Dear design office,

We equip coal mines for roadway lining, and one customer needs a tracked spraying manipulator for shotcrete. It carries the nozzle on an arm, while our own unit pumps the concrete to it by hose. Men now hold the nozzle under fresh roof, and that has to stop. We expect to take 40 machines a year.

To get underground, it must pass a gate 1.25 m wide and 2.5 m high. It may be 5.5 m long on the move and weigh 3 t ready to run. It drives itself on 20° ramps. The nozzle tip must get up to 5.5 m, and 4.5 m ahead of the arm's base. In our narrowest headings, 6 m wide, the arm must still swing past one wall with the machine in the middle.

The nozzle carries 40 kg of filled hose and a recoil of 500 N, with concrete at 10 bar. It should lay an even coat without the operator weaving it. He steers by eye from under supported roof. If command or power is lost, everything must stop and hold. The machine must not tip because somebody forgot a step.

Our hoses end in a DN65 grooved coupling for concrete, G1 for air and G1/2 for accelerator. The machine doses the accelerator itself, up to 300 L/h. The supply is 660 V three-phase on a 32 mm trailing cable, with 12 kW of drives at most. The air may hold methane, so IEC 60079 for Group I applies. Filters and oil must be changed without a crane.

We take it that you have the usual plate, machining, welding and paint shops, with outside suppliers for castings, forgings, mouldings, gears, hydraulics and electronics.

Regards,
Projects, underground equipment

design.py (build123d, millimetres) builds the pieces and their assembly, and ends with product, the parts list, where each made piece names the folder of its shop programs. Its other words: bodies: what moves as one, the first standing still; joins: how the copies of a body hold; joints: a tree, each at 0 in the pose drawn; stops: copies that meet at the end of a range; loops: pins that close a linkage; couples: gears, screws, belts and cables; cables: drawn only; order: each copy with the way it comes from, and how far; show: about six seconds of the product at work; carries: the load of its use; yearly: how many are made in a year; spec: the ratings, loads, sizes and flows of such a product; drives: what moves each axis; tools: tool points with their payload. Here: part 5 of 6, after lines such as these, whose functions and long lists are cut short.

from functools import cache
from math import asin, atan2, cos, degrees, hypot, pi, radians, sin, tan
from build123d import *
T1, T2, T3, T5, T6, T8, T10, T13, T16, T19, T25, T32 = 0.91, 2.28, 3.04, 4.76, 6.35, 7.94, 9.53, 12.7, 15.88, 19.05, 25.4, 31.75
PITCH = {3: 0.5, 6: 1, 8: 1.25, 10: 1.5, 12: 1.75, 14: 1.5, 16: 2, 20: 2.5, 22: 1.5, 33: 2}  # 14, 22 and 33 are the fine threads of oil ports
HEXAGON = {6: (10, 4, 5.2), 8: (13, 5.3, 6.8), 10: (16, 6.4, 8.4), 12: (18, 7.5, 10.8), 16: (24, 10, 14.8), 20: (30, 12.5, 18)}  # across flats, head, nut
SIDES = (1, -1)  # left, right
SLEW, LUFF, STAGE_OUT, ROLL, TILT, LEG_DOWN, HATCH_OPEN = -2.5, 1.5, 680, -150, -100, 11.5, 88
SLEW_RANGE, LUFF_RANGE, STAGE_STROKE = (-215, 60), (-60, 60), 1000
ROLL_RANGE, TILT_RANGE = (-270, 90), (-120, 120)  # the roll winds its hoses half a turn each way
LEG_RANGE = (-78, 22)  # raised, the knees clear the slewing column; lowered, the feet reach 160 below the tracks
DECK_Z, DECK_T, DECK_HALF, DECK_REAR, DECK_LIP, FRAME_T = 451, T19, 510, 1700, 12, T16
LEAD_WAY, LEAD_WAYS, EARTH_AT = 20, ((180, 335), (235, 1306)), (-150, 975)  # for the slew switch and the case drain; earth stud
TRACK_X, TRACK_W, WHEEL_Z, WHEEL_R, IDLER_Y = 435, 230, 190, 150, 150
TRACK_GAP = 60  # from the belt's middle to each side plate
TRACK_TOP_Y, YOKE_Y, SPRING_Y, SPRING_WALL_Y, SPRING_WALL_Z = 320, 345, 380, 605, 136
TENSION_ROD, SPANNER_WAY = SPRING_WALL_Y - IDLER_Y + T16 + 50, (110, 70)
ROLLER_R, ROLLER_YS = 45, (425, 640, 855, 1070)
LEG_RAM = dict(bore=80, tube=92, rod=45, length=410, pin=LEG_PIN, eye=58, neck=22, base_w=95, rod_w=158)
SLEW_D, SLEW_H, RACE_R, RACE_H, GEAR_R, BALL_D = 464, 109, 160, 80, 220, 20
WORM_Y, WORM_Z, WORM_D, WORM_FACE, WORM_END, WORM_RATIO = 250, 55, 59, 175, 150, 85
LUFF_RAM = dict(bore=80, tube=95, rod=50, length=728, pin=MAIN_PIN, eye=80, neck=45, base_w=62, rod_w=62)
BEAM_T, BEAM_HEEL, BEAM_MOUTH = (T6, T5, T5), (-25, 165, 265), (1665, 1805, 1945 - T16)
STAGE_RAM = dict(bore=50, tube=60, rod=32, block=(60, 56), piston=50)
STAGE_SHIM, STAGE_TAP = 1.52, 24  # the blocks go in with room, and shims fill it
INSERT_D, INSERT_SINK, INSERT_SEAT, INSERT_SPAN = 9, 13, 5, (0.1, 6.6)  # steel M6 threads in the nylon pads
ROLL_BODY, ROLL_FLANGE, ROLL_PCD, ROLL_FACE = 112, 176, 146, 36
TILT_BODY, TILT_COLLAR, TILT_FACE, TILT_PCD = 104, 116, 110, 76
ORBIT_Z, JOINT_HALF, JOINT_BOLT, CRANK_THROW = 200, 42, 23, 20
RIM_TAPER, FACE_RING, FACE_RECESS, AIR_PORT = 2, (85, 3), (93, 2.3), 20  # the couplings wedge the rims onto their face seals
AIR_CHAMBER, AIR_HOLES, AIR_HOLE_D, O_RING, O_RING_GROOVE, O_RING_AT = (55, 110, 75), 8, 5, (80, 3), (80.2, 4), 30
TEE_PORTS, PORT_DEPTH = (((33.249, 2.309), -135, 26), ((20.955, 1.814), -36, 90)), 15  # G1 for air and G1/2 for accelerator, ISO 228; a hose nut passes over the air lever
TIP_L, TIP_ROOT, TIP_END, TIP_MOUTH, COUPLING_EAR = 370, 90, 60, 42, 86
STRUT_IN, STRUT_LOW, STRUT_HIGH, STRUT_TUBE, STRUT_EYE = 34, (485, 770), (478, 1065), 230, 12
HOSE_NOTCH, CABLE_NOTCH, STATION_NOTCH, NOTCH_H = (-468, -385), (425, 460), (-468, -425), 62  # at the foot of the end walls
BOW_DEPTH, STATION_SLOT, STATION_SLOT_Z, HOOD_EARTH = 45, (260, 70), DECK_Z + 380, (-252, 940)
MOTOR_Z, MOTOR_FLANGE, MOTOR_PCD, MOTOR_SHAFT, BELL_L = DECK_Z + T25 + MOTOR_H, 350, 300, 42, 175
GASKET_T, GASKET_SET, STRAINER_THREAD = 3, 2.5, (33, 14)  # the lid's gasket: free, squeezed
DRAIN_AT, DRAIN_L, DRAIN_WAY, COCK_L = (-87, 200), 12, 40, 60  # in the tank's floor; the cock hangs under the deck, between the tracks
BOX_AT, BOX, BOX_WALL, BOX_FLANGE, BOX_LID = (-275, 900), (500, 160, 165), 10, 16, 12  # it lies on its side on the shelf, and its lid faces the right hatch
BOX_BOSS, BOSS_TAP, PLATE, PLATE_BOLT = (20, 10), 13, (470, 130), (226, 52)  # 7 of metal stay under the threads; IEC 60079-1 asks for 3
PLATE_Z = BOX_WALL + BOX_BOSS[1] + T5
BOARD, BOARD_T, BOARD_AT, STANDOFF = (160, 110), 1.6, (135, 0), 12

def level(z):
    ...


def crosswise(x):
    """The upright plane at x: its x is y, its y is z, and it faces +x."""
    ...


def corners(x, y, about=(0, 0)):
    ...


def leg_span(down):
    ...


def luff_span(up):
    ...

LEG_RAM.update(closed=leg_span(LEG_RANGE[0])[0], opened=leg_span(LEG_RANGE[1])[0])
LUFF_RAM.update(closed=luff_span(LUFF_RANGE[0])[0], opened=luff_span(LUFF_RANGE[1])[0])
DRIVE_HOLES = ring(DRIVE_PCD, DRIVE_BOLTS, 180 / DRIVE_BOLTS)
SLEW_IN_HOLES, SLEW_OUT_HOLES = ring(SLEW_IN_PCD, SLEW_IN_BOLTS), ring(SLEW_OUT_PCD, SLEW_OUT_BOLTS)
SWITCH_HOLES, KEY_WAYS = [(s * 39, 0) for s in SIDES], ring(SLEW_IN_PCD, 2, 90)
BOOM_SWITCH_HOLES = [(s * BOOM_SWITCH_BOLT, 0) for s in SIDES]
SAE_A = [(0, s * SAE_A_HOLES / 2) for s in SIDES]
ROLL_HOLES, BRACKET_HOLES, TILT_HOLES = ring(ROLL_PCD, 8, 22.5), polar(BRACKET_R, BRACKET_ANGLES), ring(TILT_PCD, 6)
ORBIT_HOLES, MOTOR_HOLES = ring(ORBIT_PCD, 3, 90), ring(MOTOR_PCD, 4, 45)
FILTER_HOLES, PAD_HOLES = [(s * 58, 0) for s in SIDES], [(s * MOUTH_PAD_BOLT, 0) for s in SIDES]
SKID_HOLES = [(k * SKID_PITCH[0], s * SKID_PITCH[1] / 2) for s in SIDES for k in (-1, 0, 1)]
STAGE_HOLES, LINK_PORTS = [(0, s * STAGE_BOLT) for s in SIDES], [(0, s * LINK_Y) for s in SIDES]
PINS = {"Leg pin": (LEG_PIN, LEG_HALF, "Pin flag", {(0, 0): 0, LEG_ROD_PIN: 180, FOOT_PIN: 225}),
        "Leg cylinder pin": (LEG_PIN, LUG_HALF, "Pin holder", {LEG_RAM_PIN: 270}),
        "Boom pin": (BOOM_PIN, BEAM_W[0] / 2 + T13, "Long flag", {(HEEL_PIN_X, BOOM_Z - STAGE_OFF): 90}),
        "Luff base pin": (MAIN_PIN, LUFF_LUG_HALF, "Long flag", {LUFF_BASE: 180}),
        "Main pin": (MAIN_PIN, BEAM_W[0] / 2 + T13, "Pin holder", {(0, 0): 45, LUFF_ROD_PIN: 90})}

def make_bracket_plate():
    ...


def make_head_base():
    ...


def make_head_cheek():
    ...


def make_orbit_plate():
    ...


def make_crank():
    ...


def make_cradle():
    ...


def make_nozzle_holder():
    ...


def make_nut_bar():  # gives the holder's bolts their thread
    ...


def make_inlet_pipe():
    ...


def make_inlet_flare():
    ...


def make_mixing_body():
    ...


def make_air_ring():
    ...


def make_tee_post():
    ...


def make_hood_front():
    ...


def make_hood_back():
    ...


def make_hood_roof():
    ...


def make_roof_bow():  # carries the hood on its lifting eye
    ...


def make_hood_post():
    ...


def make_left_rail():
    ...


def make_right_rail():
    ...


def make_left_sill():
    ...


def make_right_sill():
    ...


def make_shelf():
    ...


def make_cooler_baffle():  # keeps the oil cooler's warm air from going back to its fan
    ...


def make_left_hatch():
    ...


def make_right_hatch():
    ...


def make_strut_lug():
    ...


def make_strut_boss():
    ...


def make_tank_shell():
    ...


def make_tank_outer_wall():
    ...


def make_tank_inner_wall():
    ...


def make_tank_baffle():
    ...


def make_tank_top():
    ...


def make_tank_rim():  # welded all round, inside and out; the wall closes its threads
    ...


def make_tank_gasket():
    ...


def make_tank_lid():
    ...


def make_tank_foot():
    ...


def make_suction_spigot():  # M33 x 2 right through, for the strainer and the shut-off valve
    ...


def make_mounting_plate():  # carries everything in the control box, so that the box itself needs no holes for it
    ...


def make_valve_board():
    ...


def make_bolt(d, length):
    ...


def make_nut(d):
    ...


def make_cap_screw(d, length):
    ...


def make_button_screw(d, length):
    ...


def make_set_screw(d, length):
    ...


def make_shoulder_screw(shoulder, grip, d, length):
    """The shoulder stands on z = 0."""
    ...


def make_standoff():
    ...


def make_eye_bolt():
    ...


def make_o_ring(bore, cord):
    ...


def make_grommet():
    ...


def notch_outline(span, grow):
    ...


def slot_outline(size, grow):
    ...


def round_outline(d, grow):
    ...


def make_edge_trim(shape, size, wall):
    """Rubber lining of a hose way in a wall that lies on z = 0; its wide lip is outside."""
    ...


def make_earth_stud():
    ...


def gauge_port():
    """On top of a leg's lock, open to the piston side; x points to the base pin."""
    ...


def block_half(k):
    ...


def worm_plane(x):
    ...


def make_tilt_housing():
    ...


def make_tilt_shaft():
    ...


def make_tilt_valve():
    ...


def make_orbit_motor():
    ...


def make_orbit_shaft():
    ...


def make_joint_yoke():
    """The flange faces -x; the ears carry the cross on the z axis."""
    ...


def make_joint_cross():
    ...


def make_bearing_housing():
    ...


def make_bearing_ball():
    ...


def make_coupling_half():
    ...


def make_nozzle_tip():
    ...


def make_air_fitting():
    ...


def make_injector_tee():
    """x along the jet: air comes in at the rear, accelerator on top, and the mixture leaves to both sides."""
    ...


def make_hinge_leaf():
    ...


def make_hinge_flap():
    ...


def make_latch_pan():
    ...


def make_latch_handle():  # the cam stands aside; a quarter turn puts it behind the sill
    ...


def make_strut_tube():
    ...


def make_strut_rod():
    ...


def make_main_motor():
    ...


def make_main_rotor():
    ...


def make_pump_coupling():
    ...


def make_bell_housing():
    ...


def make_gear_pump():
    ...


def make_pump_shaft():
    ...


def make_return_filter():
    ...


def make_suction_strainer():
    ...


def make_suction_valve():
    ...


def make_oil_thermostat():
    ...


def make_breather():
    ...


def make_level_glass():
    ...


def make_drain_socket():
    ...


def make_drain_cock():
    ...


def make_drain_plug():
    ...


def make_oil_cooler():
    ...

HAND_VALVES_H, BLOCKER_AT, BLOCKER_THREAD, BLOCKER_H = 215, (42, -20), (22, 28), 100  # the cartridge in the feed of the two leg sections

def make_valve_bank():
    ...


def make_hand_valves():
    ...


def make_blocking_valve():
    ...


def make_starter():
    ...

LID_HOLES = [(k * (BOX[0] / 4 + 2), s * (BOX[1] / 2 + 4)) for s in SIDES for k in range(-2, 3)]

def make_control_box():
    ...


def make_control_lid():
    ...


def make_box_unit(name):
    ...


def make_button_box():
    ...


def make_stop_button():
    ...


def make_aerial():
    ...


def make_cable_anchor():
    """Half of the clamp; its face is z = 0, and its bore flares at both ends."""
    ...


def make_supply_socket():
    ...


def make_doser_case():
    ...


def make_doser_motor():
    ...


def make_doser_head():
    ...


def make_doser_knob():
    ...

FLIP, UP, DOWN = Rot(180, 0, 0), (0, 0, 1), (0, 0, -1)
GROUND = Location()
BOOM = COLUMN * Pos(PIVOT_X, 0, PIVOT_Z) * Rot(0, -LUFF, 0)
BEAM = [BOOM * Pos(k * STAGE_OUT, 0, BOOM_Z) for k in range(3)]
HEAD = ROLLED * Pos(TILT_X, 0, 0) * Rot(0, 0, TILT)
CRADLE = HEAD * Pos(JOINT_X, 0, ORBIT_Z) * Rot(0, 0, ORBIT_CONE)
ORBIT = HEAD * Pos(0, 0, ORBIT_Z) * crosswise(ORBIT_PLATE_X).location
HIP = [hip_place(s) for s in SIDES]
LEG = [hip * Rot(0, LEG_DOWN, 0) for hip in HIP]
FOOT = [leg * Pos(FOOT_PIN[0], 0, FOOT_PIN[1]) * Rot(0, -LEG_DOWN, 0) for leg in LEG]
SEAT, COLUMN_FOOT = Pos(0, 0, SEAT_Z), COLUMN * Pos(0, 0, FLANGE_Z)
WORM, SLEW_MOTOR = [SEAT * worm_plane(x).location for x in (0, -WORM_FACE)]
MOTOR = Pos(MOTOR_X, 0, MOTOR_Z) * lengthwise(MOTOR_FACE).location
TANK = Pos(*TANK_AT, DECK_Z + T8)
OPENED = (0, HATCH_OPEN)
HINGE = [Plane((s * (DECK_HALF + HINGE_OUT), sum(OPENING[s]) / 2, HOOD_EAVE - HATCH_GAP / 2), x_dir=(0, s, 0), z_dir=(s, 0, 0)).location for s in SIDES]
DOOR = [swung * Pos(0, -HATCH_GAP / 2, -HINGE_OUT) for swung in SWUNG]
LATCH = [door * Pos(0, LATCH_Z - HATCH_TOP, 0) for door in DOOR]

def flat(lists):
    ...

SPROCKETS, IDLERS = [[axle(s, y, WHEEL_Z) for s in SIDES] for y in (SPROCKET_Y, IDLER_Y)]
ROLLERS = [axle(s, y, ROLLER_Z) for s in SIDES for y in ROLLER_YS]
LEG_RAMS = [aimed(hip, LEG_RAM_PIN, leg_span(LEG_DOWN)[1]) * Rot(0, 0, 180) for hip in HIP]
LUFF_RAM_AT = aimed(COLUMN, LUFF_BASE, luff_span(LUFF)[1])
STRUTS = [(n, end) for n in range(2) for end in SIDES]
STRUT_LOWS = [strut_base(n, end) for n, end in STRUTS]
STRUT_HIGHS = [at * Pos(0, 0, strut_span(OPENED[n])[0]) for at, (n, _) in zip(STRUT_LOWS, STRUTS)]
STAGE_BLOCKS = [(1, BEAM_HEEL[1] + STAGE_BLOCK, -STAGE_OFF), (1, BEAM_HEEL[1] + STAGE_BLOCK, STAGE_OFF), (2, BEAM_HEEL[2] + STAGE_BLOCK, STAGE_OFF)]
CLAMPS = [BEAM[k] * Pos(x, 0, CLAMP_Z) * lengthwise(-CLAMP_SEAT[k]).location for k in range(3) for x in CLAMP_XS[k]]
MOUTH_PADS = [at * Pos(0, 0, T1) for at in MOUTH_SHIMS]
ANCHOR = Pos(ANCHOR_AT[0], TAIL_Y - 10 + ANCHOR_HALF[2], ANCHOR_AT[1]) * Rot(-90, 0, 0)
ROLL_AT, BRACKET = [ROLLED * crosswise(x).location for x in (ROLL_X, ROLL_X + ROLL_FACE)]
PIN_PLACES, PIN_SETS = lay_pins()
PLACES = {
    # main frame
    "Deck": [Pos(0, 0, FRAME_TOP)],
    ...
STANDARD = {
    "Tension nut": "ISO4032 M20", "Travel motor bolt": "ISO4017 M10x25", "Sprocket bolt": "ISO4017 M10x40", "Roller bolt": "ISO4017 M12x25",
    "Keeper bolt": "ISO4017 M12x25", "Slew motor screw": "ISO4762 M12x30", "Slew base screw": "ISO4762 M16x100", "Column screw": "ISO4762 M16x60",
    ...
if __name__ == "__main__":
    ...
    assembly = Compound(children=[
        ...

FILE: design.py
        PLACES["Bracket plate"][0] * make_bracket_plate(),  # Bracket plate-1
        PLACES["Tilt housing"][0] * make_tilt_housing(),  # Tilt housing-1
        PLACES["Tilt valve"][0] * make_tilt_valve(),  # Tilt valve-1
        PLACES["Tilt shaft"][0] * make_tilt_shaft(),  # Tilt shaft-1
        *[at * make_cap_screw(10, 25) for at in PLACES["Tilt screw"]],  # Tilt screw
        PLACES["Head base"][0] * make_head_base(),  # Head base-1
        *[at * make_head_cheek() for at in PLACES["Head cheek"]],  # Head cheek
        *[at * make_cap_screw(10, 20) for at in PLACES["Head screw"]],  # Head screw
        PLACES["Orbit plate"][0] * make_orbit_plate(),  # Orbit plate-1
        PLACES["Orbit motor"][0] * make_orbit_motor(),  # Orbit motor-1
        PLACES["Orbit shaft"][0] * make_orbit_shaft(),  # Orbit shaft-1
        *[at * make_cap_screw(6, 16) for at in PLACES["Orbit screw"]],  # Orbit screw
        PLACES["Crank"][0] * make_crank(),  # Crank-1
        PLACES["Crank set screw"][0] * make_set_screw(6, 10),  # Crank set screw-1
        PLACES["Crank pin"][0] * make_shoulder_screw(16, 30, 12, 18),  # Crank pin-1
        PLACES["Bearing ball"][0] * make_bearing_ball(),  # Bearing ball-1
        PLACES["Bearing housing"][0] * make_bearing_housing(),  # Bearing housing-1
        *[at * make_cap_screw(8, 20) for at in PLACES["Bearing screw"]],  # Bearing screw
        *[at * make_joint_yoke() for at in PLACES["Joint yoke"]],  # Joint yoke
        PLACES["Joint cross"][0] * make_joint_cross(),  # Joint cross-1
        *[at * make_bolt(8, 16) for at in PLACES["Joint bolt"]],  # Joint bolt
        PLACES["Cradle"][0] * make_cradle(),  # Cradle-1
        PLACES["Nozzle holder"][0] * make_nozzle_holder(),  # Nozzle holder-1
        PLACES["Nut bar"][0] * make_nut_bar(),  # Nut bar-1
        *[at * make_bolt(10, 25) for at in PLACES["Holder bolt"]],  # Holder bolt
        PLACES["Inlet pipe"][0] * make_inlet_pipe(),  # Inlet pipe-1
        PLACES["Inlet flare"][0] * make_inlet_flare(),  # Inlet flare-1
        PLACES["Mixing body"][0] * make_mixing_body(),  # Mixing body-1
        PLACES["Air ring"][0] * make_air_ring(),  # Air ring-1
        *[at * make_o_ring(*O_RING) for at in PLACES["Air ring seal"]],  # Air ring seal
        *[at * make_o_ring(*FACE_RING) for at in PLACES["Face seal"]],  # Face seal
        *[at * make_air_fitting() for at in PLACES["Air fitting"]],  # Air fitting
        PLACES["Nozzle tip"][0] * make_nozzle_tip(),  # Nozzle tip-1
        *[at * make_coupling_half() for at in PLACES["Coupling half"]],  # Coupling half
        *[at * make_bolt(12, 30) for at in PLACES["Coupling bolt"]],  # Coupling bolt
        PLACES["Tee post"][0] * make_tee_post(),  # Tee post-1
        PLACES["Injector tee"][0] * make_injector_tee(),  # Injector tee-1
        PLACES["Hood front"][0] * make_hood_front(),  # Hood front-1
        PLACES["Hood back"][0] * make_hood_back(),  # Hood back-1
        PLACES["Hood roof"][0] * make_hood_roof(),  # Hood roof-1
        *[at * make_hood_post() for at in PLACES["Hood post"]],  # Hood post
        PLACES["Left rail"][0] * make_left_rail(),  # Left rail-1
        *[at * make_right_rail() for at in PLACES["Right rail"]],  # Right rail
        PLACES["Left sill"][0] * make_left_sill(),  # Left sill-1
        PLACES["Right sill"][0] * make_right_sill(),  # Right sill-1
        *[at * make_bolt(10, 35) for at in PLACES["Sill bolt"]],  # Sill bolt
        *[at * make_nut(10) for at in PLACES["Sill nut"]],  # Sill nut
        PLACES["Shelf"][0] * make_shelf(),  # Shelf-1
        PLACES["Cooler baffle"][0] * make_cooler_baffle(),  # Cooler baffle-1
        PLACES["Left hatch"][0] * make_left_hatch(),  # Left hatch-1
        PLACES["Right hatch"][0] * make_right_hatch(),  # Right hatch-1
        *[at * make_hinge_leaf() for at in PLACES["Hinge leaf"]],  # Hinge leaf
        *[at * make_hinge_flap() for at in PLACES["Hinge flap"]],  # Hinge flap
        *[at * make_latch_pan() for at in PLACES["Latch pan"]],  # Latch pan
        *[at * make_latch_handle() for at in PLACES["Latch handle"]],  # Latch handle
        *[at * make_button_screw(6, 12) for at in PLACES["Latch screw"]],  # Latch screw
        *[at * make_nut(6) for at in PLACES["Latch nut"]],  # Latch nut
        *[at * make_strut_lug() for at in PLACES["Strut lug"]],  # Strut lug
        *[at * make_strut_boss() for at in PLACES["Strut boss"]],  # Strut boss
        *[at * make_strut_tube() for at in PLACES["Strut tube"]],  # Strut tube
        *[at * make_strut_rod() for at in PLACES["Strut rod"]],  # Strut rod
        *[at * make_shoulder_screw(10, STRUT_EYE, 8, 13) for at in PLACES["Strut screw"]],  # Strut screw
        PLACES["Roof eye"][0] * make_eye_bolt(),  # Roof eye-1
        PLACES["Roof bow"][0] * make_roof_bow(),  # Roof bow-1
        PLACES["Grommet"][0] * make_grommet(),  # Grommet-1
        PLACES["Hose notch trim"][0] * make_edge_trim(notch_outline, HOSE_NOTCH, T2),  # Hose notch trim-1
        PLACES["Cable notch trim"][0] * make_edge_trim(notch_outline, CABLE_NOTCH, T2),  # Cable notch trim-1
        PLACES["Station notch trim"][0] * make_edge_trim(notch_outline, STATION_NOTCH, T2),  # Station notch trim-1
        PLACES["Station slot trim"][0] * make_edge_trim(slot_outline, STATION_SLOT, T2),  # Station slot trim-1
        *[at * make_edge_trim(round_outline, LEAD_WAY, DECK_T) for at in PLACES["Deck grommet"]],  # Deck grommet
        *[at * make_earth_stud() for at in PLACES["Earth stud"]],  # Earth stud
        PLACES["Main motor"][0] * make_main_motor(),  # Main motor-1
        PLACES["Main rotor"][0] * make_main_rotor(),  # Main rotor-1
        PLACES["Pump coupling"][0] * make_pump_coupling(),  # Pump coupling-1
        PLACES["Bell housing"][0] * make_bell_housing(),  # Bell housing-1
        PLACES["Coupling set screw"][0] * make_set_screw(8, 16),  # Coupling set screw-1
        *[at * make_cap_screw(16, 55) for at in PLACES["Bell screw"]],  # Bell screw
        *[at * make_nut(16) for at in PLACES["Bell nut"]],  # Bell nut
        PLACES["Gear pump"][0] * make_gear_pump(),  # Gear pump-1
        PLACES["Pump shaft"][0] * make_pump_shaft(),  # Pump shaft-1
        *[at * make_cap_screw(12, 30) for at in PLACES["Pump screw"]],  # Pump screw
        *[at * make_bolt(12, 30) for at in PLACES["Motor bolt"]],  # Motor bolt
        *[at * make_bolt(12, 25) for at in PLACES["Deck bolt"]],  # Deck bolt
        PLACES["Tank shell"][0] * make_tank_shell(),  # Tank shell-1
        PLACES["Tank baffle"][0] * make_tank_baffle(),  # Tank baffle-1
        PLACES["Tank top"][0] * make_tank_top(),  # Tank top-1
        PLACES["Tank rim"][0] * make_tank_rim(),  # Tank rim-1
        PLACES["Tank gasket"][0] * make_tank_gasket(),  # Tank gasket-1
        PLACES["Tank lid"][0] * make_tank_lid(),  # Tank lid-1
        *[at * make_bolt(8, 20) for at in PLACES["Tank bolt"]],  # Tank bolt
        PLACES["Tank outer wall"][0] * make_tank_outer_wall(),  # Tank outer wall-1
        PLACES["Tank inner wall"][0] * make_tank_inner_wall(),  # Tank inner wall-1
        *[at * make_tank_foot() for at in PLACES["Tank foot"]],  # Tank foot
        PLACES["Suction spigot"][0] * make_suction_spigot(),  # Suction spigot-1
        PLACES["Suction strainer"][0] * make_suction_strainer(),  # Suction strainer-1
        PLACES["Suction valve"][0] * make_suction_valve(),  # Suction valve-1
        PLACES["Return filter"][0] * make_return_filter(),  # Return filter-1
        *[at * make_bolt(8, 20) for at in PLACES["Filter bolt"]],  # Filter bolt
        PLACES["Breather"][0] * make_breather(),  # Breather-1
        PLACES["Oil thermostat"][0] * make_oil_thermostat(),  # Oil thermostat-1
        PLACES["Level glass"][0] * make_level_glass(),  # Level glass-1
        *[at * make_bolt(10, 25) for at in PLACES["Glass bolt"]],  # Glass bolt
        *[at * make_nut(10) for at in PLACES["Glass nut"]],  # Glass nut
        PLACES["Drain socket"][0] * make_drain_socket(),  # Drain socket-1
        PLACES["Drain cock"][0] * make_drain_cock(),  # Drain cock-1
        PLACES["Drain plug"][0] * make_drain_plug(),  # Drain plug-1
        PLACES["Oil cooler"][0] * make_oil_cooler(),  # Oil cooler-1
        PLACES["Valve bank"][0] * make_valve_bank(),  # Valve bank-1
        PLACES["Hand valves"][0] * make_hand_valves(),  # Hand valves-1
        PLACES["Blocking valve"][0] * make_blocking_valve(),  # Blocking valve-1
        PLACES["Doser case"][0] * make_doser_case(),  # Doser case-1
        PLACES["Doser motor"][0] * make_doser_motor(),  # Doser motor-1
        PLACES["Doser head"][0] * make_doser_head(),  # Doser head-1
        PLACES["Doser knob"][0] * make_doser_knob(),  # Doser knob-1
        PLACES["Starter"][0] * make_starter(),  # Starter-1
        PLACES["Control box"][0] * make_control_box(),  # Control box-1
        *[at * make_bolt(8, 35) for at in PLACES["Box bolt"]],  # Box bolt
        *[at * make_nut(8) for at in PLACES["Box nut"]],  # Box nut
        PLACES["Control lid"][0] * make_control_lid(),  # Control lid-1
        *[at * make_cap_screw(8, 25) for at in PLACES["Lid screw"]],  # Lid screw
        PLACES["Mounting plate"][0] * make_mounting_plate(),  # Mounting plate-1
        *[at * make_cap_screw(6, 16) for at in PLACES["Plate screw"]],  # Plate screw
        *[at * make_standoff() for at in PLACES["Board standoff"]],  # Board standoff
        PLACES["Valve board"][0] * make_valve_board(),  # Valve board-1
        *[at * make_cap_screw(3, 6) for at in PLACES["Board screw"]],  # Board screw
        PLACES["Power supply"][0] * make_box_unit("supply"),  # Power supply-1
        PLACES["Radio receiver"][0] * make_box_unit("receiver"),  # Radio receiver-1
        *[at * make_cap_screw(6, 10) for at in PLACES["Unit screw"]],  # Unit screw
        PLACES["Aerial"][0] * make_aerial(),  # Aerial-1
        PLACES["Aerial nut"][0] * make_nut(12),  # Aerial nut-1
        *[at * make_cable_anchor() for at in PLACES["Cable anchor"]],  # Cable anchor
        *[at * make_cap_screw(10, 90) for at in PLACES["Anchor bolt"]],  # Anchor bolt
        PLACES["Button box"][0] * make_button_box(),  # Button box-1
        PLACES["Stop button"][0] * make_stop_button(),  # Stop button-1
        PLACES["Supply socket"][0] * make_supply_socket(),  # Supply socket-1
        *[at * make_cap_screw(8, 20) for at in PLACES["Wall screw"]],  # Wall screw
        *[at * make_nut(8) for at in PLACES["Wall nut"]],  # Wall nut
    ])

# ---- The product ----
YELLOW, BLACK, BLUE, RED, TEAL, CREAM = "#f6a80f paint", "#1f2023 paint", "#1f5fbf paint", "#a8222e paint", "#4fb5ae paint", "#f7dc86 paint"
ACTUATOR_BLACK, GREY, BRIGHT, NYLON = "#1c2230 paint", "#3a3d42 paint", "zinc steel", "#e8e2cf plastic"
S355, SHEET, PIN_STEEL = "structural steel S355", "steel DC01", "alloy steel 42CrMo4"
BOUGHT_MATERIALS = {"black rubber": "rubber NBR", "stainless steel": "stainless steel 304", "brass": "brass C360", "#d81e1e plastic": "PA6"}


def made(material, finish, *names):
    return {name: {"folder": name.lower().replace(" ", "_"), "material": material, "finish": finish} for name in names}


def unit(description, **parts):
    """The parts of one bought unit: name = (finish, kilograms, its threads)."""
    return {name.replace("_", " "): {"bought": description, "finish": finish, "material": BOUGHT_MATERIALS.get(finish, "steel"), "grams": round(1000 * kg),
                                     **({"threads": flat(threads)} if threads else {})}
            for name, (finish, kg, *threads) in parts.items()}


def threads(d, points, start, end, on=Plane.XY, male=False):
    return [{"male": male, "d": d, "pitch": PITCH[d], "from": list(on.from_local_coords((x, y, start))), "to": list(on.from_local_coords((x, y, end)))} for x, y in points]


def stud(d, length):
    return threads(d, [(0, 0)], 0, -length, male=True)


def block_threads(k):
    half, back = block_half(k), level(-STAGE_RAM["block"][0] / 2)
    bolts = flat(threads(12, STAGE_HOLES, side * half, side * (half - STAGE_TAP), Plane.XZ) for side in SIDES)
    return bolts + (threads(14, LINK_PORTS, 0, PORT_DEPTH, back) if k == 1 else [])


def every(*names):
    return [f"{name}-{k + 1}" for name in names for k in range(len(PLACES[name]))]


def some(name, *numbers):
    return [f"{name}-{k}" for k in numbers]


def share(n, *names, of=2):
    """The copies that belong to side n, or to the nth of several like groups."""
    return flat(every(name)[n * len(PLACES[name]) // of:(n + 1) * len(PLACES[name]) // of] for name in names)


def place(copy):
    name, number = copy.rsplit("-", 1)
    return PLACES[name][int(number) - 1]


def spot(frame, point=(0, 0, 0)):
    return [round(v, 4) for v in (frame * Pos(*point)).position]


def way(frame, direction):
    return [round(v, 6) for v in (frame * Pos(*direction)).position - frame.position]


def put(copies, frame, direction, travel=400):
    return [{"put": [copies] if isinstance(copies, str) else copies, "from": way(frame, direction), "travel": travel}]


def each(copies, frame, direction, travel=400):
    return flat(put(copy, frame, direction, travel) for copy in copies)


def axial(copies, travel=80, sign=1):
    """Copies that come along their own axis; those that share a direction go in one step."""
    steps = {}
    for copy in copies:
        steps.setdefault(tuple(way(place(copy), (0, 0, sign))), []).append(copy)
    return [{"put": names, "from": list(direction), "travel": travel} for direction, names in steps.items()]


def routed(copies, frame, *moves):
    return [{"put": copies, "path": [way(frame, move) for move in moves]}]


def first(*copies):
    return [{"put": list(copies)}]

def group(name, *steps):
    return [{"group": name, "steps": flat(steps)}]


def sideways(copies, frame, travel=200, sign=1):
    """A left and a right copy, each from its own side."""
    return flat(put(copy, frame, (0, s * sign, 0), travel) for copy, s in zip(copies, SIDES))


def pin_set(pin):
    return flat(PIN_SETS[pin])


def pinned(pin):
    _, plate, *rest = PIN_SETS[pin]
    lock = routed(plate, place(pin), (15, 0, 0), (0, 0, 45)) if plate[0] in every("Pin holder") else axial(plate, 45)
    return axial([pin], 260) + lock + flat(axial(copies, 45) for copies in rest)


def joined(kind, copies, *others):
    return [[a, b, kind] for a in ([copies] if isinstance(copies, str) else copies) for b in others]


def paired(kind, ones, others):
    return [[a, b, kind] for a, b in zip(ones, others)]


def joint(name, kind, on, moves, frame, axis, point=(0, 0, 0), **more):
    return {"name": name, "type": kind, "on": on, "moves": moves, "at": spot(frame, point), "axis": way(frame, axis), **more}


def about(limits, drawn):
    return [round(limit - drawn, 3) for limit in limits]


HANDS, STAGES = ("left", "right"), ("Outer", "Middle", "Inner")
X, Y, Z = (1, 0, 0), (0, 1, 0), (0, 0, 1)
BACK, RIGHT = (-1, 0, 0), (0, -1, 0)
CLAMP_NUMBERS, CLAMP_BLOCKS = ((1, 2, 3), (4,), (5,)), ["Coupling clamp-1", *every("Hose clamp"), "Coupling clamp-2"]
FOOT_SWING = [-80.6, 9.5]
PAD_INSERTS, PUCK_INSERTS = every("Pad insert")[:2 * len(MOUTH_PADS)], every("Pad insert")[2 * len(MOUTH_PADS):]
PAD_SHIMS, DOUBLER_SHIMS = every("Pad shim")[:len(MOUTH_PADS)], every("Pad shim")[len(MOUTH_PADS):]
SLIDE_PARTS = every("Shield puck", "Shield skid"), PUCK_INSERTS, every("Side puck screw", "Puck screw")
SHIELD_SLIDES = [], [every("Puck washer"), *[copies[:3] for copies in SLIDE_PARTS]], [copies[3:] for copies in SLIDE_PARTS]


def mouth_set(k):
    return share(k, "Mouth pad") + PAD_SHIMS[8 * k:8 * k + 8] + PAD_INSERTS[16 * k:16 * k + 16]


def heel_set(k):
    """The shims and the pads on the heel of beam k."""
    return [share(k - 1, "Heel shim") + DOUBLER_SHIMS[4 * k - 4:4 * k], share(k - 1, "Heel pad", "Corner pad")]


def block_set(n):
    """The shims and the bolts of the nth cross block."""
    return [share(n, name, of=len(STAGE_BLOCKS)) for name in ("Stage shim", "Stage bolt")]


# Cut edges are deburred before painting. The pins' bar comes quenched and tempered, and the nylon is an antistatic grade.
# The beams are welded in a jig and straightened, and their pads are shimmed at the tightest place of the stroke.
# Screws are zinc plated, 8.8 (10.9 in slew seat and ring, sprockets and wrist), and all are set with threadlocker.
pieces = {
    **made(S355, YELLOW, "Deck", "Frame nose", "Nose floor", "Frame side", "Bulkhead", "Tail plate", "Slew seat", "Motor rail", "Lug pad", "Leg lug", "Leg side",
           "Leg back", "Leg belly", "Foot sole", "Foot ear", "Foot cleat", "Foot web", "Leg boss",
           "Flange ring", "Column flange", "Column side", "Column front", "Column back", "Gusset", "Luff lug", "Head boss",
           "Outer shell", "Middle shell", "Inner shell", "Boom cheek", "Cheek boss", "Heel plate", "Outer collar", "Middle collar", "Inner flange", "Shield stud",
           "Middle doubler", "Inner doubler", "Striker", "Mouth rib", "Clamp pad", "Wrist flange", "Wrist tube", "Wrist ring", "Bracket flange", "Bracket web", "Bracket plate"),
    **made(S355, BLACK, "Cross beam", "Track inner plate", "Track rib", "Track outer plate", "Guide cover", "Track top", "Spring wall"),
    **made("wear steel 450 HB", BLACK, "Sprocket"),
    **made(PIN_STEEL, "chrome", *PINS),
    **made(S355, BLACK, "Keeper", "Main keeper"),
    **made(S355, YELLOW, "Pin flag", "Long flag", "Pin holder"),
    **made("stainless steel 304", "stainless steel", "Pad shim", "Stage shim", "Air ring"),
    **made("phosphor bronze", "bronze", "Leg bush", "Main bush"),
    **made("PA6", NYLON, "Heel pad", "Mouth pad", "Corner pad", "Shield puck", "Shield skid"),
    **made("rubber NBR", "black rubber", "Tank gasket"),
    **made(SHEET, YELLOW, "Outer shield", "Middle shield", "Inner shield", "Outer shield end", "Middle shield end", "Inner shield end", "Hood front", "Hood back",
           "Hood roof", "Left hatch", "Right hatch"),
    **made("mild steel S235", YELLOW, "Hose hook", "Hood post", "Left rail", "Right rail", "Left sill", "Right sill", "Shelf", "Roof bow", "Strut lug", "Strut boss"),
    **made("mild steel S235", GREY, "Tank shell", "Tank outer wall", "Tank inner wall", "Tank baffle", "Tank top", "Tank rim", "Tank lid", "Tank foot", "Suction spigot"),
    **made("mild steel S235", BRIGHT, "Mounting plate"),
    **made(S355, BRIGHT, "Head base", "Head cheek", "Orbit plate", "Crank", "Cradle", "Nozzle holder", "Nut bar", "Inlet pipe", "Inlet flare", "Mixing body", "Tee post"),
    **made("spring steel", BLACK, "Recoil spring"),
    **made("FR4", "green plastic", "Valve board"),
    **made(SHEET, YELLOW, "Cooler baffle"),
    "Track belt": {"bought": "steel-cored rubber track 230 x 72 x 46", "finish": "black rubber", "material": "rubber NR", "grams": 58000},
    **unit("hydraulic travel drive, two-speed piston motor 18/11 cm3 with automatic shift by load pressure at 12 MPa, spring brake, planetary gearbox 37:1 and face seal",
           Travel_motor=(BLACK, 17, threads(10, DRIVE_HOLES, -TRACK_GAP, -45)), Travel_hub=(BLACK, 10, threads(10, DRIVE_HOLES, -T13, -30))),
    **unit("track idler 300 with sealed bearings, sliding yoke and grease tensioner 40", Idler_wheel=(BLACK, 20), Idler_yoke=(BLACK, 8.5),
           Track_tensioner=(BLACK, 3, threads(20, [(0, 0)], TENSION_ROD, SPRING_WALL_Y - IDLER_Y - 30, Plane.YZ, True))),
    **unit("sealed track roller 90", Roller_shell=(BLACK, 3), Roller_axle=(BLACK, 0.7, *[threads(12, [(0, 0)], s * TRACK_GAP, s * (TRACK_GAP - 20)) for s in SIDES])),
    **unit("lashing ring M12", Lashing_ring=("#d8343a paint", 0.2, stud(12, 15))),
    **unit("hydraulic cylinder 80/45, 16 MPa, greased bronze-bushed eyes, with pilot-operated lock and flameproof end-of-stroke switch 24 V", Leg_barrel=(BLUE, 9.5),
           Leg_rod=("chrome", 12), Leg_lock=(BRIGHT, 1.7, threads(14, [(0, 0)], 0, -PORT_DEPTH, gauge_port())), Leg_end_switch=("stainless steel", 0.15)),
    **unit("flameproof pressure switch M14 x 1.5, closes at 2 MPa, 24 V, with two glands", Leg_switch=("stainless steel", 0.25, stud(14, 12))),
    **unit("hydraulic cylinder 80/50 x 505, 16 MPa, greased bronze-bushed eyes, with counterbalance valve", Luff_barrel=(BLUE, 15), Luff_rod=("chrome", 16),
           Luff_valve=(BRIGHT, 2.6)),
    **unit("hydraulic cylinder 50/32 x 1000, 16 MPa, rod eye, feed-through rod, with counterbalance valve",
           First_stage_barrel=(BLUE, 11, block_threads(1)), First_stage_rod=("chrome", 9)),
    **unit("hydraulic cylinder 50/32 x 1000, 16 MPa, rod block, feed-through rod, with counterbalance valve",
           Second_stage_barrel=(BLUE, 10, block_threads(2)), Second_stage_rod=("chrome", 10, block_threads(1))),
    **unit("flameproof proximity switch for steel, range 10, dry contact 24 V", Boom_switch=("stainless steel", 0.6, threads(6, BOOM_SWITCH_HOLES, 0, 13))),
    **unit("steel hydraulic pipe 10 x 1.5 with two banjo eyes, 25 MPa", Link_pipe=(BRIGHT, 0.08)),
    **unit("banjo bolt DIN 7643 M14 x 1.5 with bonded seals", Banjo_bolt=(BRIGHT, 0.035, stud(14, 26))),
    **unit("hexagon screw plug M16 x 12", Cheek_plug=(BRIGHT, 0.05, stud(16, 12))),
    **unit("enclosed slew drive 14 inch, worm gearbox 85:1 on a four-point ball ring, with flameproof geared cam switch, four contacts 24 V 2 A",
           Slew_housing=(BLACK, 42, threads(12, SAE_A, 0, -18, worm_plane(-WORM_FACE)), threads(6, SWITCH_HOLES, 0, 13, worm_plane(WORM_END))),
           Slew_gear=(BLACK, 48, threads(16, SLEW_OUT_HOLES, SLEW_H, SLEW_H - 32)), Slew_balls=("steel", 1.2), Slew_seal=("black rubber", 0.05), Slew_worm=("steel", 4.5),
           Worm_bearing=("steel", 0.4), Slew_switch=(GREY, 1.4)),
    **unit("orbital hydraulic motor 100 cm3, SAE A, with holding valve", Slew_motor=(GREY, 6), Slew_valve=(BRIGHT, 2), Slew_motor_shaft=("steel", 1.3)),
    **unit("helical rotary actuator 360 deg, 700 N m at 16 MPa, flange mount, with counterbalance valve",
           Roll_housing=(ACTUATOR_BLACK, 14), Roll_shaft=(ACTUATOR_BLACK, 8, threads(10, BRACKET_HOLES, ROLL_FACE, ROLL_FACE - 13.7))),
    **unit("helical rotary actuator 240 deg, 500 N m at 16 MPa, foot mount, with counterbalance valve", Tilt_housing=(ACTUATOR_BLACK, 9),
           Tilt_shaft=(ACTUATOR_BLACK, 5.5, threads(10, TILT_HOLES, TILT_FACE, TILT_FACE - 15)), Tilt_valve=(BRIGHT, 1.2)),
    **unit("orbital hydraulic motor 32 cm3, 40 N m, with 40 N m spring brake let off by feed pressure", Orbit_motor=("#8d9096 paint", 3.2, threads(6, ORBIT_HOLES, 0, -12)), Orbit_shaft=("steel", 0.4)),
    **unit("flanged universal joint 64", Joint_yoke=(BRIGHT, 0.5, threads(8, corners(JOINT_BOLT, JOINT_BOLT), 0, 10, crosswise(-JOINT_HALF))), Joint_cross=("steel", 0.1)),
    **unit("sealed stainless two-bolt flanged spherical plain bearing 16", Bearing_housing=("stainless steel", 0.2), Bearing_ball=("stainless steel", 0.03)),
    **unit("shoulder screw ISO 7379 16 x 30, M12", Crank_pin=("blackened steel", 0.1, stud(12, 18))),
    **unit("shoulder screw ISO 7379 10 x 12, M8", Strut_screw=(BRIGHT, 0.02, stud(8, 13))),
    **unit("half of a two-bolt concrete pipe coupling, 122 collars", Coupling_half=(RED, 0.9, threads(12, [(-COUPLING_EAR, 0)], 1, 15, Plane.YZ))),
    "Nozzle tip": {"bought": "polyurethane shotcrete nozzle tip 63/42", "finish": "#c8283a plastic", "material": "TPU", "grams": 1150},
    **unit("weld-in nipple for a 19 hose", Air_fitting=(BRIGHT, 0.1)),
    **unit("air and accelerator injector tee with ball valves, G1 and G1/2", Injector_tee=("stainless steel", 2, stud(12, 18),
           [{"male": False, "d": d, "pitch": pitch, "from": [x, 0, z], "to": [x + PORT_DEPTH, 0, z]} for (d, pitch), x, z in TEE_PORTS])),
    **unit("knurled and flanged threaded insert M6", Pad_insert=(BRIGHT, 0.003, threads(6, [(0, 0)], *INSERT_SPAN))),
    **unit("shim ring DIN 988 30 x 42 x 1", Heel_shim=("steel", 0.005)),
    **unit("mudguard washer 8.4 x 35 x 1.5", Shield_washer=(BRIGHT, 0.01)),
    **unit("mudguard washer 6.4 x 35 x 1.5", Puck_washer=(BRIGHT, 0.01)),
    **unit("crimped coupling for a 14 hose", Hose_coupling=(BRIGHT, 0.12)),
    **unit("short crimped coupling for a 14 hose", Loop_coupling=(BRIGHT, 0.07)),
    "Coupling clamp": {"bought": "block clamp for six 18 ferrules", "finish": "#55575f plastic", "material": "PA6", "grams": 180},
    "Hose clamp": {"bought": "block clamp for six 14 hoses", "finish": "#55575f plastic", "material": "PA6", "grams": 200},
    **unit("weld-on steel hinge 80 x 80", Hinge_leaf=(YELLOW, 0.1), Hinge_flap=(YELLOW, 0.1)),
    **unit("recessed T-handle latch with adjustable cam and detent", Latch_pan=("stainless steel", 0.3), Latch_handle=("stainless steel", 0.1)),
    **unit("gas spring 22/10 x 155, 250 N", Strut_tube=("#8d9096 paint", 0.2), Strut_rod=("chrome", 0.2)),
    **unit("eye bolt DIN 580 M12", Roof_eye=(YELLOW, 0.2, stud(12, 20))),
    **unit("hexagon weld nut DIN 929 M10", Sill_nut=(YELLOW, 0.01, threads(10, [(0, 0)], HEXAGON[10][2], 0))),
    **unit("hexagon weld nut DIN 929 M10, welded oil-tight", Glass_nut=("steel", 0.01, threads(10, [(0, 0)], HEXAGON[10][2], 0))),
    **unit("weld-on earth stud M8 with toothed washer and nut", Earth_stud=("stainless steel", 0.03)),
    **unit("grease nipple DIN 71412 M6", Grease_nipple=(BRIGHT, 0.003, stud(6, 5.5))),
    "Grommet": {"bought": "rubber grommet 34", "finish": "black rubber", "material": "rubber EPDM", "grams": 10},
    **unit("rubber blanking plug 30", Flange_plug=("black rubber", 0.012)),
    **unit("rubber grommet 20 for a 19 plate", Deck_grommet=("black rubber", 0.005), Nose_grommet=("black rubber", 0.005)),
    **{name: {"bought": f"rubber edge trim, cut to {length}", "finish": "black rubber", "material": "rubber EPDM", "grams": length // 10}
       for name, length in (("Port trim", 240), ("Window trim", 490), ("Hose notch trim", 200), ("Cable notch trim", 150), ("Station notch trim", 160), ("Station slot trim", 600))},
    **unit("flameproof induction motor IEC 160M B35, 11 kW, 660/1140 V", Main_motor=(GREY, 125), Main_rotor=("steel", 38)),
    **unit("jaw coupling 42/19", Pump_coupling=("steel", 3, threads(8, [(0, 75)], 38, MOTOR_SHAFT / 2, Plane.YZ))),
    **unit("cast-iron bell housing 350 to SAE A", Bell_housing=(GREY, 17, threads(12, SAE_A, BELL_L, BELL_L - 16))),
    **unit("tandem gear pump 19 + 6 cm3, 16 MPa, SAE A, with a bolted inlet elbow for a 32 hose", Gear_pump=(GREY, 12), Pump_shaft=("steel", 1.9)),
    **unit("tank-top return filter 25 micron, 60 L/min, with screw cap and indicator", Return_filter=(GREY, 3)),
    **unit("suction strainer 125 micron, 50 L/min, M33 x 2", Suction_strainer=("stainless steel", 0.4, stud(*STRAINER_THREAD))),
    **unit("angle ball valve DN32 with locking lever, M33 x 2", Suction_valve=(BRIGHT, 1.3, stud(*STRAINER_THREAD))),
    **unit("flameproof oil thermostat M20, opens at 75 C, 36 V 5 A", Oil_thermostat=(GREY, 0.8, stud(20, 12))),
    **unit("filler breather M20", Breather=(BLACK, 0.3, stud(20, 12))),
    **unit("oil level glass with thermometer, 127", Level_glass=(BRIGHT, 0.3)),
    **unit("hollow bolt M10 x 25 with bonded seal", Glass_bolt=(BRIGHT, 0.02, stud(10, 25))),
    **unit("weld-on socket M16", Drain_socket=(GREY, 0.05, threads(16, [(0, 0)], DRAIN_L, 0))),
    **unit("drain cock M16, for a hose tail", Drain_cock=(BRIGHT, 0.2, stud(16, DRAIN_L), threads(16, [(0, 0)], COCK_L, COCK_L - DRAIN_L - 2))),
    **unit("magnetic drain plug M16 with bonded seal", Drain_plug=(BRIGHT, 0.04, stud(16, DRAIN_L))),
    **unit("oil cooler 0.25 kW/K at 36 L/min, with hydraulic fan and cold-start bypass", Oil_cooler=(BLACK, 34)),
    **unit("mining proportional valve bank, eight sections, flameproof (Ex d I) 24 V 0.8 A coils and terminal box, with load-sensing inlet, relief valve and gauge",
           Valve_bank=("#77797e paint", 60)),
    **unit("manual valve bank, three levers, with relief valve; the third has a detent, a flow regulator and port reliefs at 14 MPa",
           Hand_valves=(BLACK, 24, threads(BLOCKER_THREAD[0], [BLOCKER_AT], HAND_VALVES_H, HAND_VALVES_H - BLOCKER_THREAD[1] - 4))),
    **unit("solenoid cartridge valve M22 x 1.5, shut without current, 20 L/min, flameproof (Ex d I) coil 24 V 0.8 A", Blocking_valve=(BLACK, 1.2, stud(*BLOCKER_THREAD))),
    **unit("plunger dosing pump 300 L/h with built-in relief valve and flameproof motor 0.75 kW, 660/1140 V", Doser_case=(CREAM, 62), Doser_motor=(TEAL, 28),
           Doser_head=("stainless steel", 12), Doser_knob=("stainless steel", 1)),
    **unit("flameproof vacuum starter 30 A, 660/1140 V, two outlets with a contactor each, a 127 V control winding, and overload, short-circuit and earth-leakage trips",
           Starter=(GREY, 110)),
    **unit("flameproof control enclosure with glands and mounting bosses", Control_box=(GREY, 27.5, threads(8, LID_HOLES, BOX[2], BOX[2] - BOX_FLANGE),
           threads(6, corners(*PLATE_BOLT), PLATE_Z - T5, PLATE_Z - T5 - BOSS_TAP)), Control_lid=(GREY, 9.5)),
    **unit("male-female standoff M3 x 12", Board_standoff=("brass", 0.002, stud(3, 6), threads(3, [(0, 0)], STANDOFF, STANDOFF - 8))),
    **unit("power supply 127 V to 24 V 10 A with fuse", Power_supply=(BRIGHT, 1)),
    **unit("radio remote receiver 24 V 2 W with serial output, two-channel stop relay 10 A, auxiliary relay and Ex ia I aerial port, sold with its Ex ia I transmitter",
           Radio_receiver=(BLACK, 0.3)),
    "Aerial": {"bought": "low antistatic roof antenna 433 MHz, M12 stud", "finish": "black plastic", "material": "PA6", "grams": 150, "threads": stud(12, 18)},
    "Cable anchor": {"bought": "half of a bell-mouthed cleat for a 32 trailing cable", "finish": "black plastic", "material": "PA6-GF30", "grams": 250},
    **unit("flameproof button box with start, doser selector and latching emergency stop, 36 V 5 A", Button_box=(GREY, 3), Stop_button=("#d81e1e plastic", 0.03)),
    **unit("flameproof cable socket 1140 V 32 A", Supply_socket=(GREY, 2.5)),
    "Air ring seal": {"bought": "ORING 80x3"}, "Face seal": {"bought": "ORING 85x3"},
    **{name: {"bought": standard} for name, standard in STANDARD.items()},
}

bodies = {
    "frame": ["Deck-1"],
    "column": every("Slew gear", "Flange ring", "Column flange", "Column screw", "Column side", "Column front", "Column back", "Gusset", "Luff lug", "Head boss", "Main bush")
    + every("Port trim", "Window trim", "Flange plug") + pin_set("Luff base pin-1") + ["Grease nipple-5"],
    "slew worm": every("Slew worm", "Slew motor shaft"),
    "luff barrel": every("Luff barrel", "Luff valve"),
    "luff rod": every("Luff rod"),
    "outer beam": every("Boom cheek", "Cheek boss", "Cheek plug", "Heel plate", "Outer collar", "Mouth rib", "Outer pad bolt", "First stage rod", "Shield stud",
                        "Shield washer", "Shield screw", "Hose coupling", "Boom switch", "Boom switch screw")
    + mouth_set(0) + pin_set("Boom pin-1") + pin_set("Main pin-1") + pin_set("Main pin-2"),
    "middle beam": every("Middle collar", "Middle doubler", "Middle pad bolt", "First stage barrel", "Second stage rod", "Link pipe", "Banjo bolt")
    + mouth_set(1) + flat(heel_set(1) + SHIELD_SLIDES[1] + block_set(0) + block_set(1)),
    "inner beam": every("Inner flange", "Inner doubler", "Second stage barrel", "Wrist flange", "Wrist screw", "Wrist tube", "Wrist ring", "Roll housing", "Roll screw")
    + every("Striker", "Loop coupling") + flat(heel_set(2) + SHIELD_SLIDES[2] + block_set(2)),
    "wrist": every("Roll shaft", "Bracket flange", "Bracket screw", "Bracket web", "Bracket plate", "Tilt housing", "Tilt valve", "Tilt screw"),
    "head": every("Tilt shaft", "Head base", "Head cheek", "Head screw", "Orbit plate", "Orbit motor", "Orbit screw") + share(0, "Joint yoke", "Joint bolt"),
    "crank": every("Orbit shaft", "Crank", "Crank set screw", "Crank pin", "Bearing ball"),
    "cross": every("Joint cross"),
    "nozzle": every("Cradle", "Bearing housing", "Bearing screw", "Nozzle holder", "Nut bar", "Holder bolt", "Inlet pipe", "Inlet flare", "Mixing body", "Air ring",
                    "Air ring seal", "Face seal", "Air fitting", "Nozzle tip", "Coupling half", "Coupling bolt", "Tee post", "Injector tee")
    + share(1, "Joint yoke", "Joint bolt"),
    "pump shaft": every("Main rotor", "Pump coupling", "Coupling set screw", "Pump shaft"),
}
joints = [
    joint("slew", "hinge", "frame", "column", SEAT, Z, range=about(SLEW_RANGE, SLEW)),
    joint("slew worm", "hinge", "frame", "slew worm", WORM, Z),
    joint("luff", "hinge", "column", "outer beam", BOOM, RIGHT, range=about(LUFF_RANGE, LUFF)),
    joint("luff barrel", "hinge", "column", "luff barrel", LUFF_RAM_AT, Y),
    joint("luff rod", "slide", "luff barrel", "luff rod", LUFF_RAM_AT, Z, range=about((LUFF_RAM["closed"], LUFF_RAM["opened"]), luff_span(LUFF)[0])),
    joint("first stage", "slide", "outer beam", "middle beam", BEAM[0], X, (BEAM_MOUTH[0], 0, 0), range=about((0, STAGE_STROKE), STAGE_OUT)),
    joint("second stage", "slide", "middle beam", "inner beam", BEAM[1], X, (BEAM_MOUTH[1], 0, 0), range=about((0, STAGE_STROKE), STAGE_OUT)),
    joint("roll", "hinge", "inner beam", "wrist", ROLL_AT, Z, range=about(ROLL_RANGE, ROLL)),
    joint("tilt", "hinge", "wrist", "head", HEAD, Z, range=about(TILT_RANGE, TILT)),
    joint("orbit", "hinge", "head", "crank", ORBIT, Z),
    joint("nozzle yaw", "hinge", "head", "cross", CRADLE, Z),
    joint("nozzle pitch", "hinge", "cross", "nozzle", CRADLE, Y),
    joint("pump", "hinge", "frame", "pump shaft", MOTOR, Z),
]
loops = [{"between": ["luff rod", "outer beam"], "at": spot(place("Luff rod-1")), "axis": way(BOOM, Y)},
         {"between": ["nozzle", "crank"], "type": "ball", "at": spot(place("Bearing ball-1"))}]
couples = [{"follows": "slew worm", "drive": "slew", "ratio": WORM_RATIO, "between": ["Slew worm-1", "Slew gear-1"], "unit": True}]
# At 16 MPa. "brake" is a holding valve everywhere but on the tracks and the orbit, which have disc brakes
drives = [
    {"joint": "slew", "by": ["Slew motor-1", "Slew motor shaft-1"], "rated": 4500, "peak": 6500, "speed": 9, "brake": True},
    {"joint": "luff", "by": ["Luff barrel-1", "Luff rod-1"], "rated": 19000, "peak": 22000, "speed": 7, "brake": True},
    {"joint": "first stage", "by": ["First stage rod-1", "First stage barrel-1"], "rated": 17000, "peak": 29000, "speed": 100, "brake": True},
    {"joint": "second stage", "by": ["Second stage rod-1", "Second stage barrel-1"], "rated": 17000, "peak": 29000, "speed": 100, "brake": True},
    {"joint": "roll", "by": ["Roll housing-1", "Roll shaft-1"], "rated": 700, "peak": 700, "speed": 30, "brake": True},
    {"joint": "tilt", "by": ["Tilt housing-1", "Tilt shaft-1"], "rated": 500, "peak": 500, "speed": 30, "brake": True},
    {"joint": "orbit", "by": ["Orbit motor-1", "Orbit shaft-1"], "rated": 40, "peak": 55, "speed": 360, "brake": True},
    {"joint": "pump", "by": ["Main motor-1", "Main rotor-1"], "rated": 72, "peak": 160, "speed": 8760},
]
stops = []

for k, stage in enumerate(STAGES):
    clamps = CLAMP_NUMBERS[k]
    bodies[f"{stage.lower()} beam"] += (every(f"{stage} shell", f"{stage} shield", f"{stage} shield end") + share(k, "Shield bolt", "Hose hook", of=3)
                                        + flat(share(n - 1, "Clamp pad", "Clamp bolt", of=len(CLAMPS)) + [CLAMP_BLOCKS[n - 1]] for n in clamps))
for n, hand in enumerate(HANDS):
    leg, hatch_name = f"{hand} leg", f"{hand} hatch"
    bodies.update({
        f"{hand} sprocket": share(n, "Travel hub", "Sprocket", "Sprocket bolt"),
        f"{hand} idler": share(n, "Idler wheel"),
        leg: share(n, "Leg side", "Leg back", "Leg belly") + flat(pin_set(pin) for pin in share(n, "Leg pin")),
        f"{hand} foot": share(n, "Foot sole", "Foot ear", "Foot web", "Foot cleat") + share(2 * n + 1, "Leg boss", "Leg bush", of=4) + some("Grease nipple", 2 * n + 2),
        f"{leg} barrel": share(n, "Leg barrel", "Leg lock", "Leg switch", "Leg end switch"),
        f"{leg} rod": share(n, "Leg rod"),
        hatch_name: every(hatch_name.capitalize()) + share(n, "Hinge flap", "Latch pan", "Latch screw", "Latch nut", "Strut lug") + share(2 + n, "Strut screw", of=4),
        f"{hand} latch": share(n, "Latch handle"),
    })
    joints += [
        joint(f"{hand} track", "hinge", "frame", f"{hand} sprocket", GROUND, X, spot(SPROCKETS[n])),
        joint(f"{hand} idler", "hinge", "frame", f"{hand} idler", GROUND, X, spot(IDLERS[n])),
        joint(leg, "hinge", "frame", leg, HIP[n], Y, range=about(LEG_RANGE, LEG_DOWN)),
        joint(f"{hand} foot", "hinge", leg, f"{hand} foot", FOOT[n], Y, range=FOOT_SWING, after={leg: -30}, holds_by="load"),  # the ground turns it flat
        joint(f"{leg} barrel", "hinge", "frame", f"{leg} barrel", LEG_RAMS[n], Y),
        joint(f"{leg} rod", "slide", f"{leg} barrel", f"{leg} rod", LEG_RAMS[n], Z, range=about((LEG_RAM["closed"], LEG_RAM["opened"]), leg_span(LEG_DOWN)[0])),
        joint(hatch_name, "hinge", "frame", hatch_name, HINGE[n], BACK, range=about((0, HATCH_OPEN), OPENED[n]), holds_by=share(2 * n, "Strut tube", "Strut rod", of=4)),
        joint(f"{hand} latch", "hinge", hatch_name, f"{hand} latch", LATCH[n], Z, holds_by=share(n, "Latch pan", "Latch handle")),
    ]
    stops += [{"joint": f"{hand} foot", "at": FOOT_SWING[0], "between": [f"Foot ear-{2 * n + 1}", f"Leg back-{2 * n + 1}"]},
              {"joint": f"{hand} foot", "at": FOOT_SWING[1], "between": [f"Foot sole-{n + 1}", f"Leg side-{2 * n + 1}"]}]
    loops.append({"between": [f"{leg} rod", leg], "at": spot(PLACES["Leg rod"][n]), "axis": way(HIP[n], Y)})
    couples.append({"follows": f"{hand} idler", "drive": f"{hand} track", "between": share(n, "Idler wheel", "Sprocket"), "belt": f"Track belt-{n + 1}"})
    drives += [{"joint": f"{hand} track", "by": share(n, "Travel motor", "Travel hub"), "rated": 1400, "peak": 1500, "speed": 190, "brake": True},
               {"joint": leg, "by": share(n, "Leg barrel", "Leg rod"), "rated": 8700, "peak": 9300, "speed": 12, "brake": True}]
for k, roller in enumerate(ROLLERS):
    bodies[f"roller {k + 1}"] = some("Roller shell", k + 1)
    joints.append(joint(f"roller {k + 1}", "hinge", "frame", f"roller {k + 1}", GROUND, X, spot(roller)))
for k, (n, _) in enumerate(STRUTS):
    tube, rod = f"strut {k + 1}", f"strut rod {k + 1}"
    bodies.update({tube: some("Strut tube", k + 1), rod: some("Strut rod", k + 1)})
    joints += [joint(tube, "hinge", "frame", tube, STRUT_LOWS[k], X), joint(rod, "slide", tube, rod, STRUT_LOWS[k], Z)]
    loops.append({"between": [rod, f"{HANDS[n]} hatch"], "at": spot(STRUT_HIGHS[k]), "axis": Y})

# All welds are MAG fillet or butt welds, but for the earth studs, which are stud welded.
joins = [
    *joined("weld", every("Frame nose", "Frame side", "Bulkhead", "Tail plate", "Motor rail"), "Deck-1"),
    *joined("weld", every("Frame nose", "Bulkhead", "Tail plate", "Cross beam"), *every("Frame side")),
    *joined("weld", every("Cross beam"), *every("Track inner plate")),
    *joined("weld", every("Lug pad", "Nose floor"), "Frame nose-1"), *paired("weld", every("Earth stud"), ["Deck-1", "Hood back-1"]),
    *joined("weld", every("Column side", "Column front", "Column back", "Gusset", "Luff lug"), "Column flange-1"),
    *joined("weld", every("Column front", "Column back", "Head boss"), *every("Column side")),
    *joined("weld", every("Luff lug"), "Column front-1"),
    *joined("press", every("Main bush"), "Head boss-1"), *joined("press", every("Flange plug"), "Column flange-1"),
    *joined("weld", every("Boom cheek", "Heel plate", "Outer collar"), *every("Outer shell")),
    *joined("weld", every("Mouth rib"), "Outer shell-2"), *paired("weld", every("Middle doubler", "Inner doubler"), every("Middle shell", "Inner shell")),
    *joined("weld", "Middle collar-1", *every("Middle shell")), *joined("weld", "Inner flange-1", *every("Inner shell")),
    *joined("weld", "Striker-1", "Inner shell-1"),
    *paired("weld", every("Cheek boss"), every("Boom cheek")), *joined("weld", every("Shield stud"), "Outer shell-1"),
    *joined("clamp", every("Hose coupling"), "Coupling clamp-1"), *joined("clamp", every("Loop coupling"), "Coupling clamp-2"),
    *paired("press", PAD_INSERTS + PUCK_INSERTS, [pad for pad in every("Mouth pad") for _ in PAD_HOLES] + every("Shield puck")
            + [skid for skid in every("Shield skid") for _ in SKID_HOLES]),
    *joined("weld", "Wrist tube-1", "Wrist flange-1", "Wrist ring-1"), *joined("weld", every("Bracket web"), "Bracket flange-1", "Bracket plate-1"),
    *joined("weld", every("Head cheek", "Orbit plate"), "Head base-1"), *joined("weld", every("Nozzle holder", "Inlet flare", "Tee post"), "Inlet pipe-1"),
    *joined("weld", "Nut bar-1", "Nozzle holder-1"), *joined("weld", every("Air fitting"), "Mixing body-1"),
    *joined("clamp", share(0, "Coupling half"), "Inlet flare-1", "Mixing body-1"), *joined("clamp", share(1, "Coupling half"), "Mixing body-1", "Nozzle tip-1"),
    *joined("weld", every("Hood front", "Hood back", "Roof bow", "Left rail") + ["Right rail-1"], "Hood roof-1"),
    *joined("weld", "Roof bow-1", "Left rail-1", "Right rail-1"),
    *joined("weld", some("Hood post", 1, 3) + ["Right rail-2"], "Hood front-1"), *joined("weld", some("Hood post", 2, 4) + ["Right rail-2", "Shelf-1"], "Hood back-1"),
    *joined("weld", "Shelf-1", "Right rail-2"), *joined("weld", every("Hinge leaf"), "Hood roof-1"),
    *joined("weld", "Cooler baffle-1", "Left rail-1", "Left sill-1", "Hood back-1"),
    *paired("weld", every("Strut boss"), some("Hood post", 2, 1, 4, 3)),
    *joined("weld", every("Tank outer wall", "Tank inner wall", "Tank baffle", "Tank top", "Tank foot", "Suction spigot", "Drain socket"), "Tank shell-1"),
    *joined("weld", every("Tank outer wall", "Tank inner wall"), "Tank top-1"), *joined("weld", every("Glass nut", "Tank rim"), "Tank outer wall-1"),
]
for k, stage in enumerate(STAGES):
    upper, lower = every(f"{stage} shell")
    joins += [[upper, lower, "weld"], [f"Hose hook-{k + 1}", lower, "weld"], [f"{stage} shield end-1", f"{stage} shield-1", "weld"],
              *joined("weld", some("Clamp pad", *CLAMP_NUMBERS[k]), *(["Inner flange-1"] if stage == "Inner" else [upper, lower]))]
for n, hand in enumerate(HANDS):
    hip_boss, foot_boss = share(n, "Leg boss")
    joins += [
        *joined("weld", share(n, "Track top", "Spring wall"), *share(n, "Track inner plate", "Track outer plate")),
        *joined("weld", share(n, "Track rib"), f"Track inner plate-{n + 1}", "Cross beam-2"),
        *joined("weld", share(n, "Guide cover"), *share(n, "Track outer plate")), *joined("weld", share(n, "Leg lug"), *share(n, "Lug pad")),
        *joined("weld", share(n, "Leg lug"), hip_boss), *joined("weld", share(n, "Foot ear"), foot_boss),
        *joined("press", share(2 * n, "Leg bush", of=4), hip_boss), *joined("press", share(2 * n + 1, "Leg bush", of=4), foot_boss),
        *joined("weld", share(n, "Leg belly"), *share(n, "Leg side")), *paired("weld", share(n, "Leg back"), share(n, "Leg side")), [*share(n, "Leg back"), "weld"],
        *joined("weld", share(n, "Foot ear", "Foot cleat", "Foot web"), f"Foot sole-{n + 1}"), *joined("weld", share(n, "Foot web"), *share(n, "Foot ear")),
        *joined("weld", share(n, "Gusset"), f"Column side-{n + 1}"),
        *joined("weld", share(n, "Hood post"), f"{hand.capitalize()} rail-1", f"{hand.capitalize()} sill-1"),
        *joined("weld", share(n, "Sill nut"), f"{hand.capitalize()} sill-1"),
        *joined("weld", share(n, "Hinge flap", "Strut lug"), f"{hand.capitalize()} hatch-1"),
    ]


def frame_steps():
    steps = first("Deck-1") + each(every("Frame side", "Frame nose", "Nose floor", "Bulkhead", "Tail plate", "Cross beam"), GROUND, DOWN)
    steps += each(every("Motor rail") + ["Earth stud-1"], GROUND, UP)
    for n, side in enumerate(SIDES):
        steps += each(share(n, "Track inner plate", "Track top", "Spring wall", "Track outer plate", "Guide cover"), GROUND, (side, 0, 0))
        steps += flat(routed([rib], GROUND, (-5 * side, 30, 0), (0, 0, -400)) for rib in share(n, "Track rib"))
        steps += each(share(n, "Lug pad", "Leg lug"), HIP[n], X) + put(f"Leg boss-{2 * n + 1}", HIP[n], (0, -side, 0), 165)
    return steps + axial(some("Leg bush", 1, 2, 5, 6), 45, -1) + axial(some("Grease nipple", 1, 3) + every("Deck grommet")) + axial(every("Nose grommet"), 250)


def track_steps(n):
    out = (SIDES[n], 0, 0)
    return (put(share(n, "Recoil spring"), GROUND, DOWN) + put(share(n, "Idler wheel", "Idler yoke", "Track tensioner"), GROUND, (0, -1, 0), 600)
            + flat(axial([nut], 60) for nut in share(n, "Tension nut")) + put(share(n, "Travel motor", "Travel hub"), GROUND, out)
            + routed(share(n, "Travel motor bolt"), GROUND, (-160 * SIDES[n], 0, 0), (0, 0, -400))
            + put(share(n, "Sprocket"), GROUND, out) + axial(share(n, "Sprocket bolt"))
            + flat(put(share(4 * n + k, "Roller shell", "Roller axle", of=len(ROLLERS)), GROUND, DOWN) for k in range(len(ROLLER_YS)))
            + axial(share(n, "Roller bolt", of=4) + share(2 + n, "Roller bolt", of=4) + share(n, "Lashing ring"))
            + [{"put": share(n, "Track belt"), "in_place": "wound"}])  # the endless belt is levered on with the grease let out


def leg_steps(n):
    hand, (hinge_pin, rod_pin, foot_pin) = HANDS[n], share(n, "Leg pin")
    return (put(share(n, "Leg barrel", "Leg lock", "Leg end switch", "Leg rod"), HIP[n], UP) + pinned(f"Leg cylinder pin-{n + 1}") + axial(share(n, "Leg switch"))
            + group(f"{hand} leg", first(f"Leg belly-{n + 1}"), sideways(share(n, "Leg side"), LEG[n]), *[axial([half], 200) for half in share(n, "Leg back")])
            + put(f"@{hand} leg", LEG_RAMS[n], Z, 1100) + pinned(hinge_pin) + pinned(rod_pin)
            + group(f"{hand} foot", first(f"Foot sole-{n + 1}"), each(share(n, "Foot cleat"), FOOT[n], DOWN), put(share(n, "Foot ear"), FOOT[n], UP),
                    put(share(n, "Foot web"), FOOT[n], UP), put(f"Leg boss-{2 * n + 2}", FOOT[n], Y),
                    axial(share(2 * n + 1, "Leg bush", of=4), 45, -1), axial(some("Grease nipple", 2 * n + 2)))
            + put(f"@{hand} foot", FOOT[n], DOWN) + pinned(foot_pin))


def power_steps():
    return (group("power pack", first("Main motor-1", "Main rotor-1"), axial(every("Pump coupling"), 120), axial(every("Coupling set screw")),
                  axial(every("Bell housing"), 250), axial(every("Bell screw")),
                  *[routed([nut], MOTOR, (0, 0, -22), (x, y, 0)) for nut, (x, y) in zip(every("Bell nut"), MOTOR_HOLES)],
                  axial(every("Gear pump", "Pump shaft"), 120), axial(every("Pump screw")))
            + put("@power pack", GROUND, UP, 600) + axial(every("Motor bolt"), 32)
            + group("tank", first("Tank shell-1"), put(every("Tank foot"), TANK, DOWN), put("Tank baffle-1", TANK, X), put("Tank inner wall-1", TANK, BACK),
                    axial(every("Suction spigot", "Drain socket")), group("tank wall", first("Tank outer wall-1"), axial(every("Glass nut", "Tank rim"))),
                    put("@tank wall", TANK, X), put("Tank top-1", TANK, UP), routed(every("Suction strainer"), TANK, (0, 70, 0), (300, 0, 0)),
                    each(every("Tank gasket", "Tank lid"), TANK, X), axial(every("Tank bolt", "Level glass", "Suction valve")),
                    axial(every("Return filter", "Oil thermostat", "Breather"), 300), axial(every("Glass bolt", "Filter bolt")))
            + put("@tank", GROUND, UP, 900) + axial(every("Drain cock"), 500) + axial(every("Drain plug"), 500)
            + each(every("Oil cooler", "Starter", "Valve bank", "Hand valves", "Blocking valve"), GROUND, UP, 900)
            + put(every("Doser case", "Doser motor", "Doser head", "Doser knob"), GROUND, UP, 900) + axial(every("Deck bolt"), 900)
            + each(every("Cable anchor"), ANCHOR, Z) + axial(every("Anchor bolt"), 120))


def hatch_weldment(n):
    name = f"{HANDS[n]} hatch"
    return (group(name, first(f"{name.capitalize()}-1"), put(share(n, "Strut lug"), DOOR[n], DOWN), put(share(n, "Hinge leaf", "Hinge flap"), DOOR[n], Z, 100))
            + put(f"@{name}", GROUND, (SIDES[n], 0, 0)))
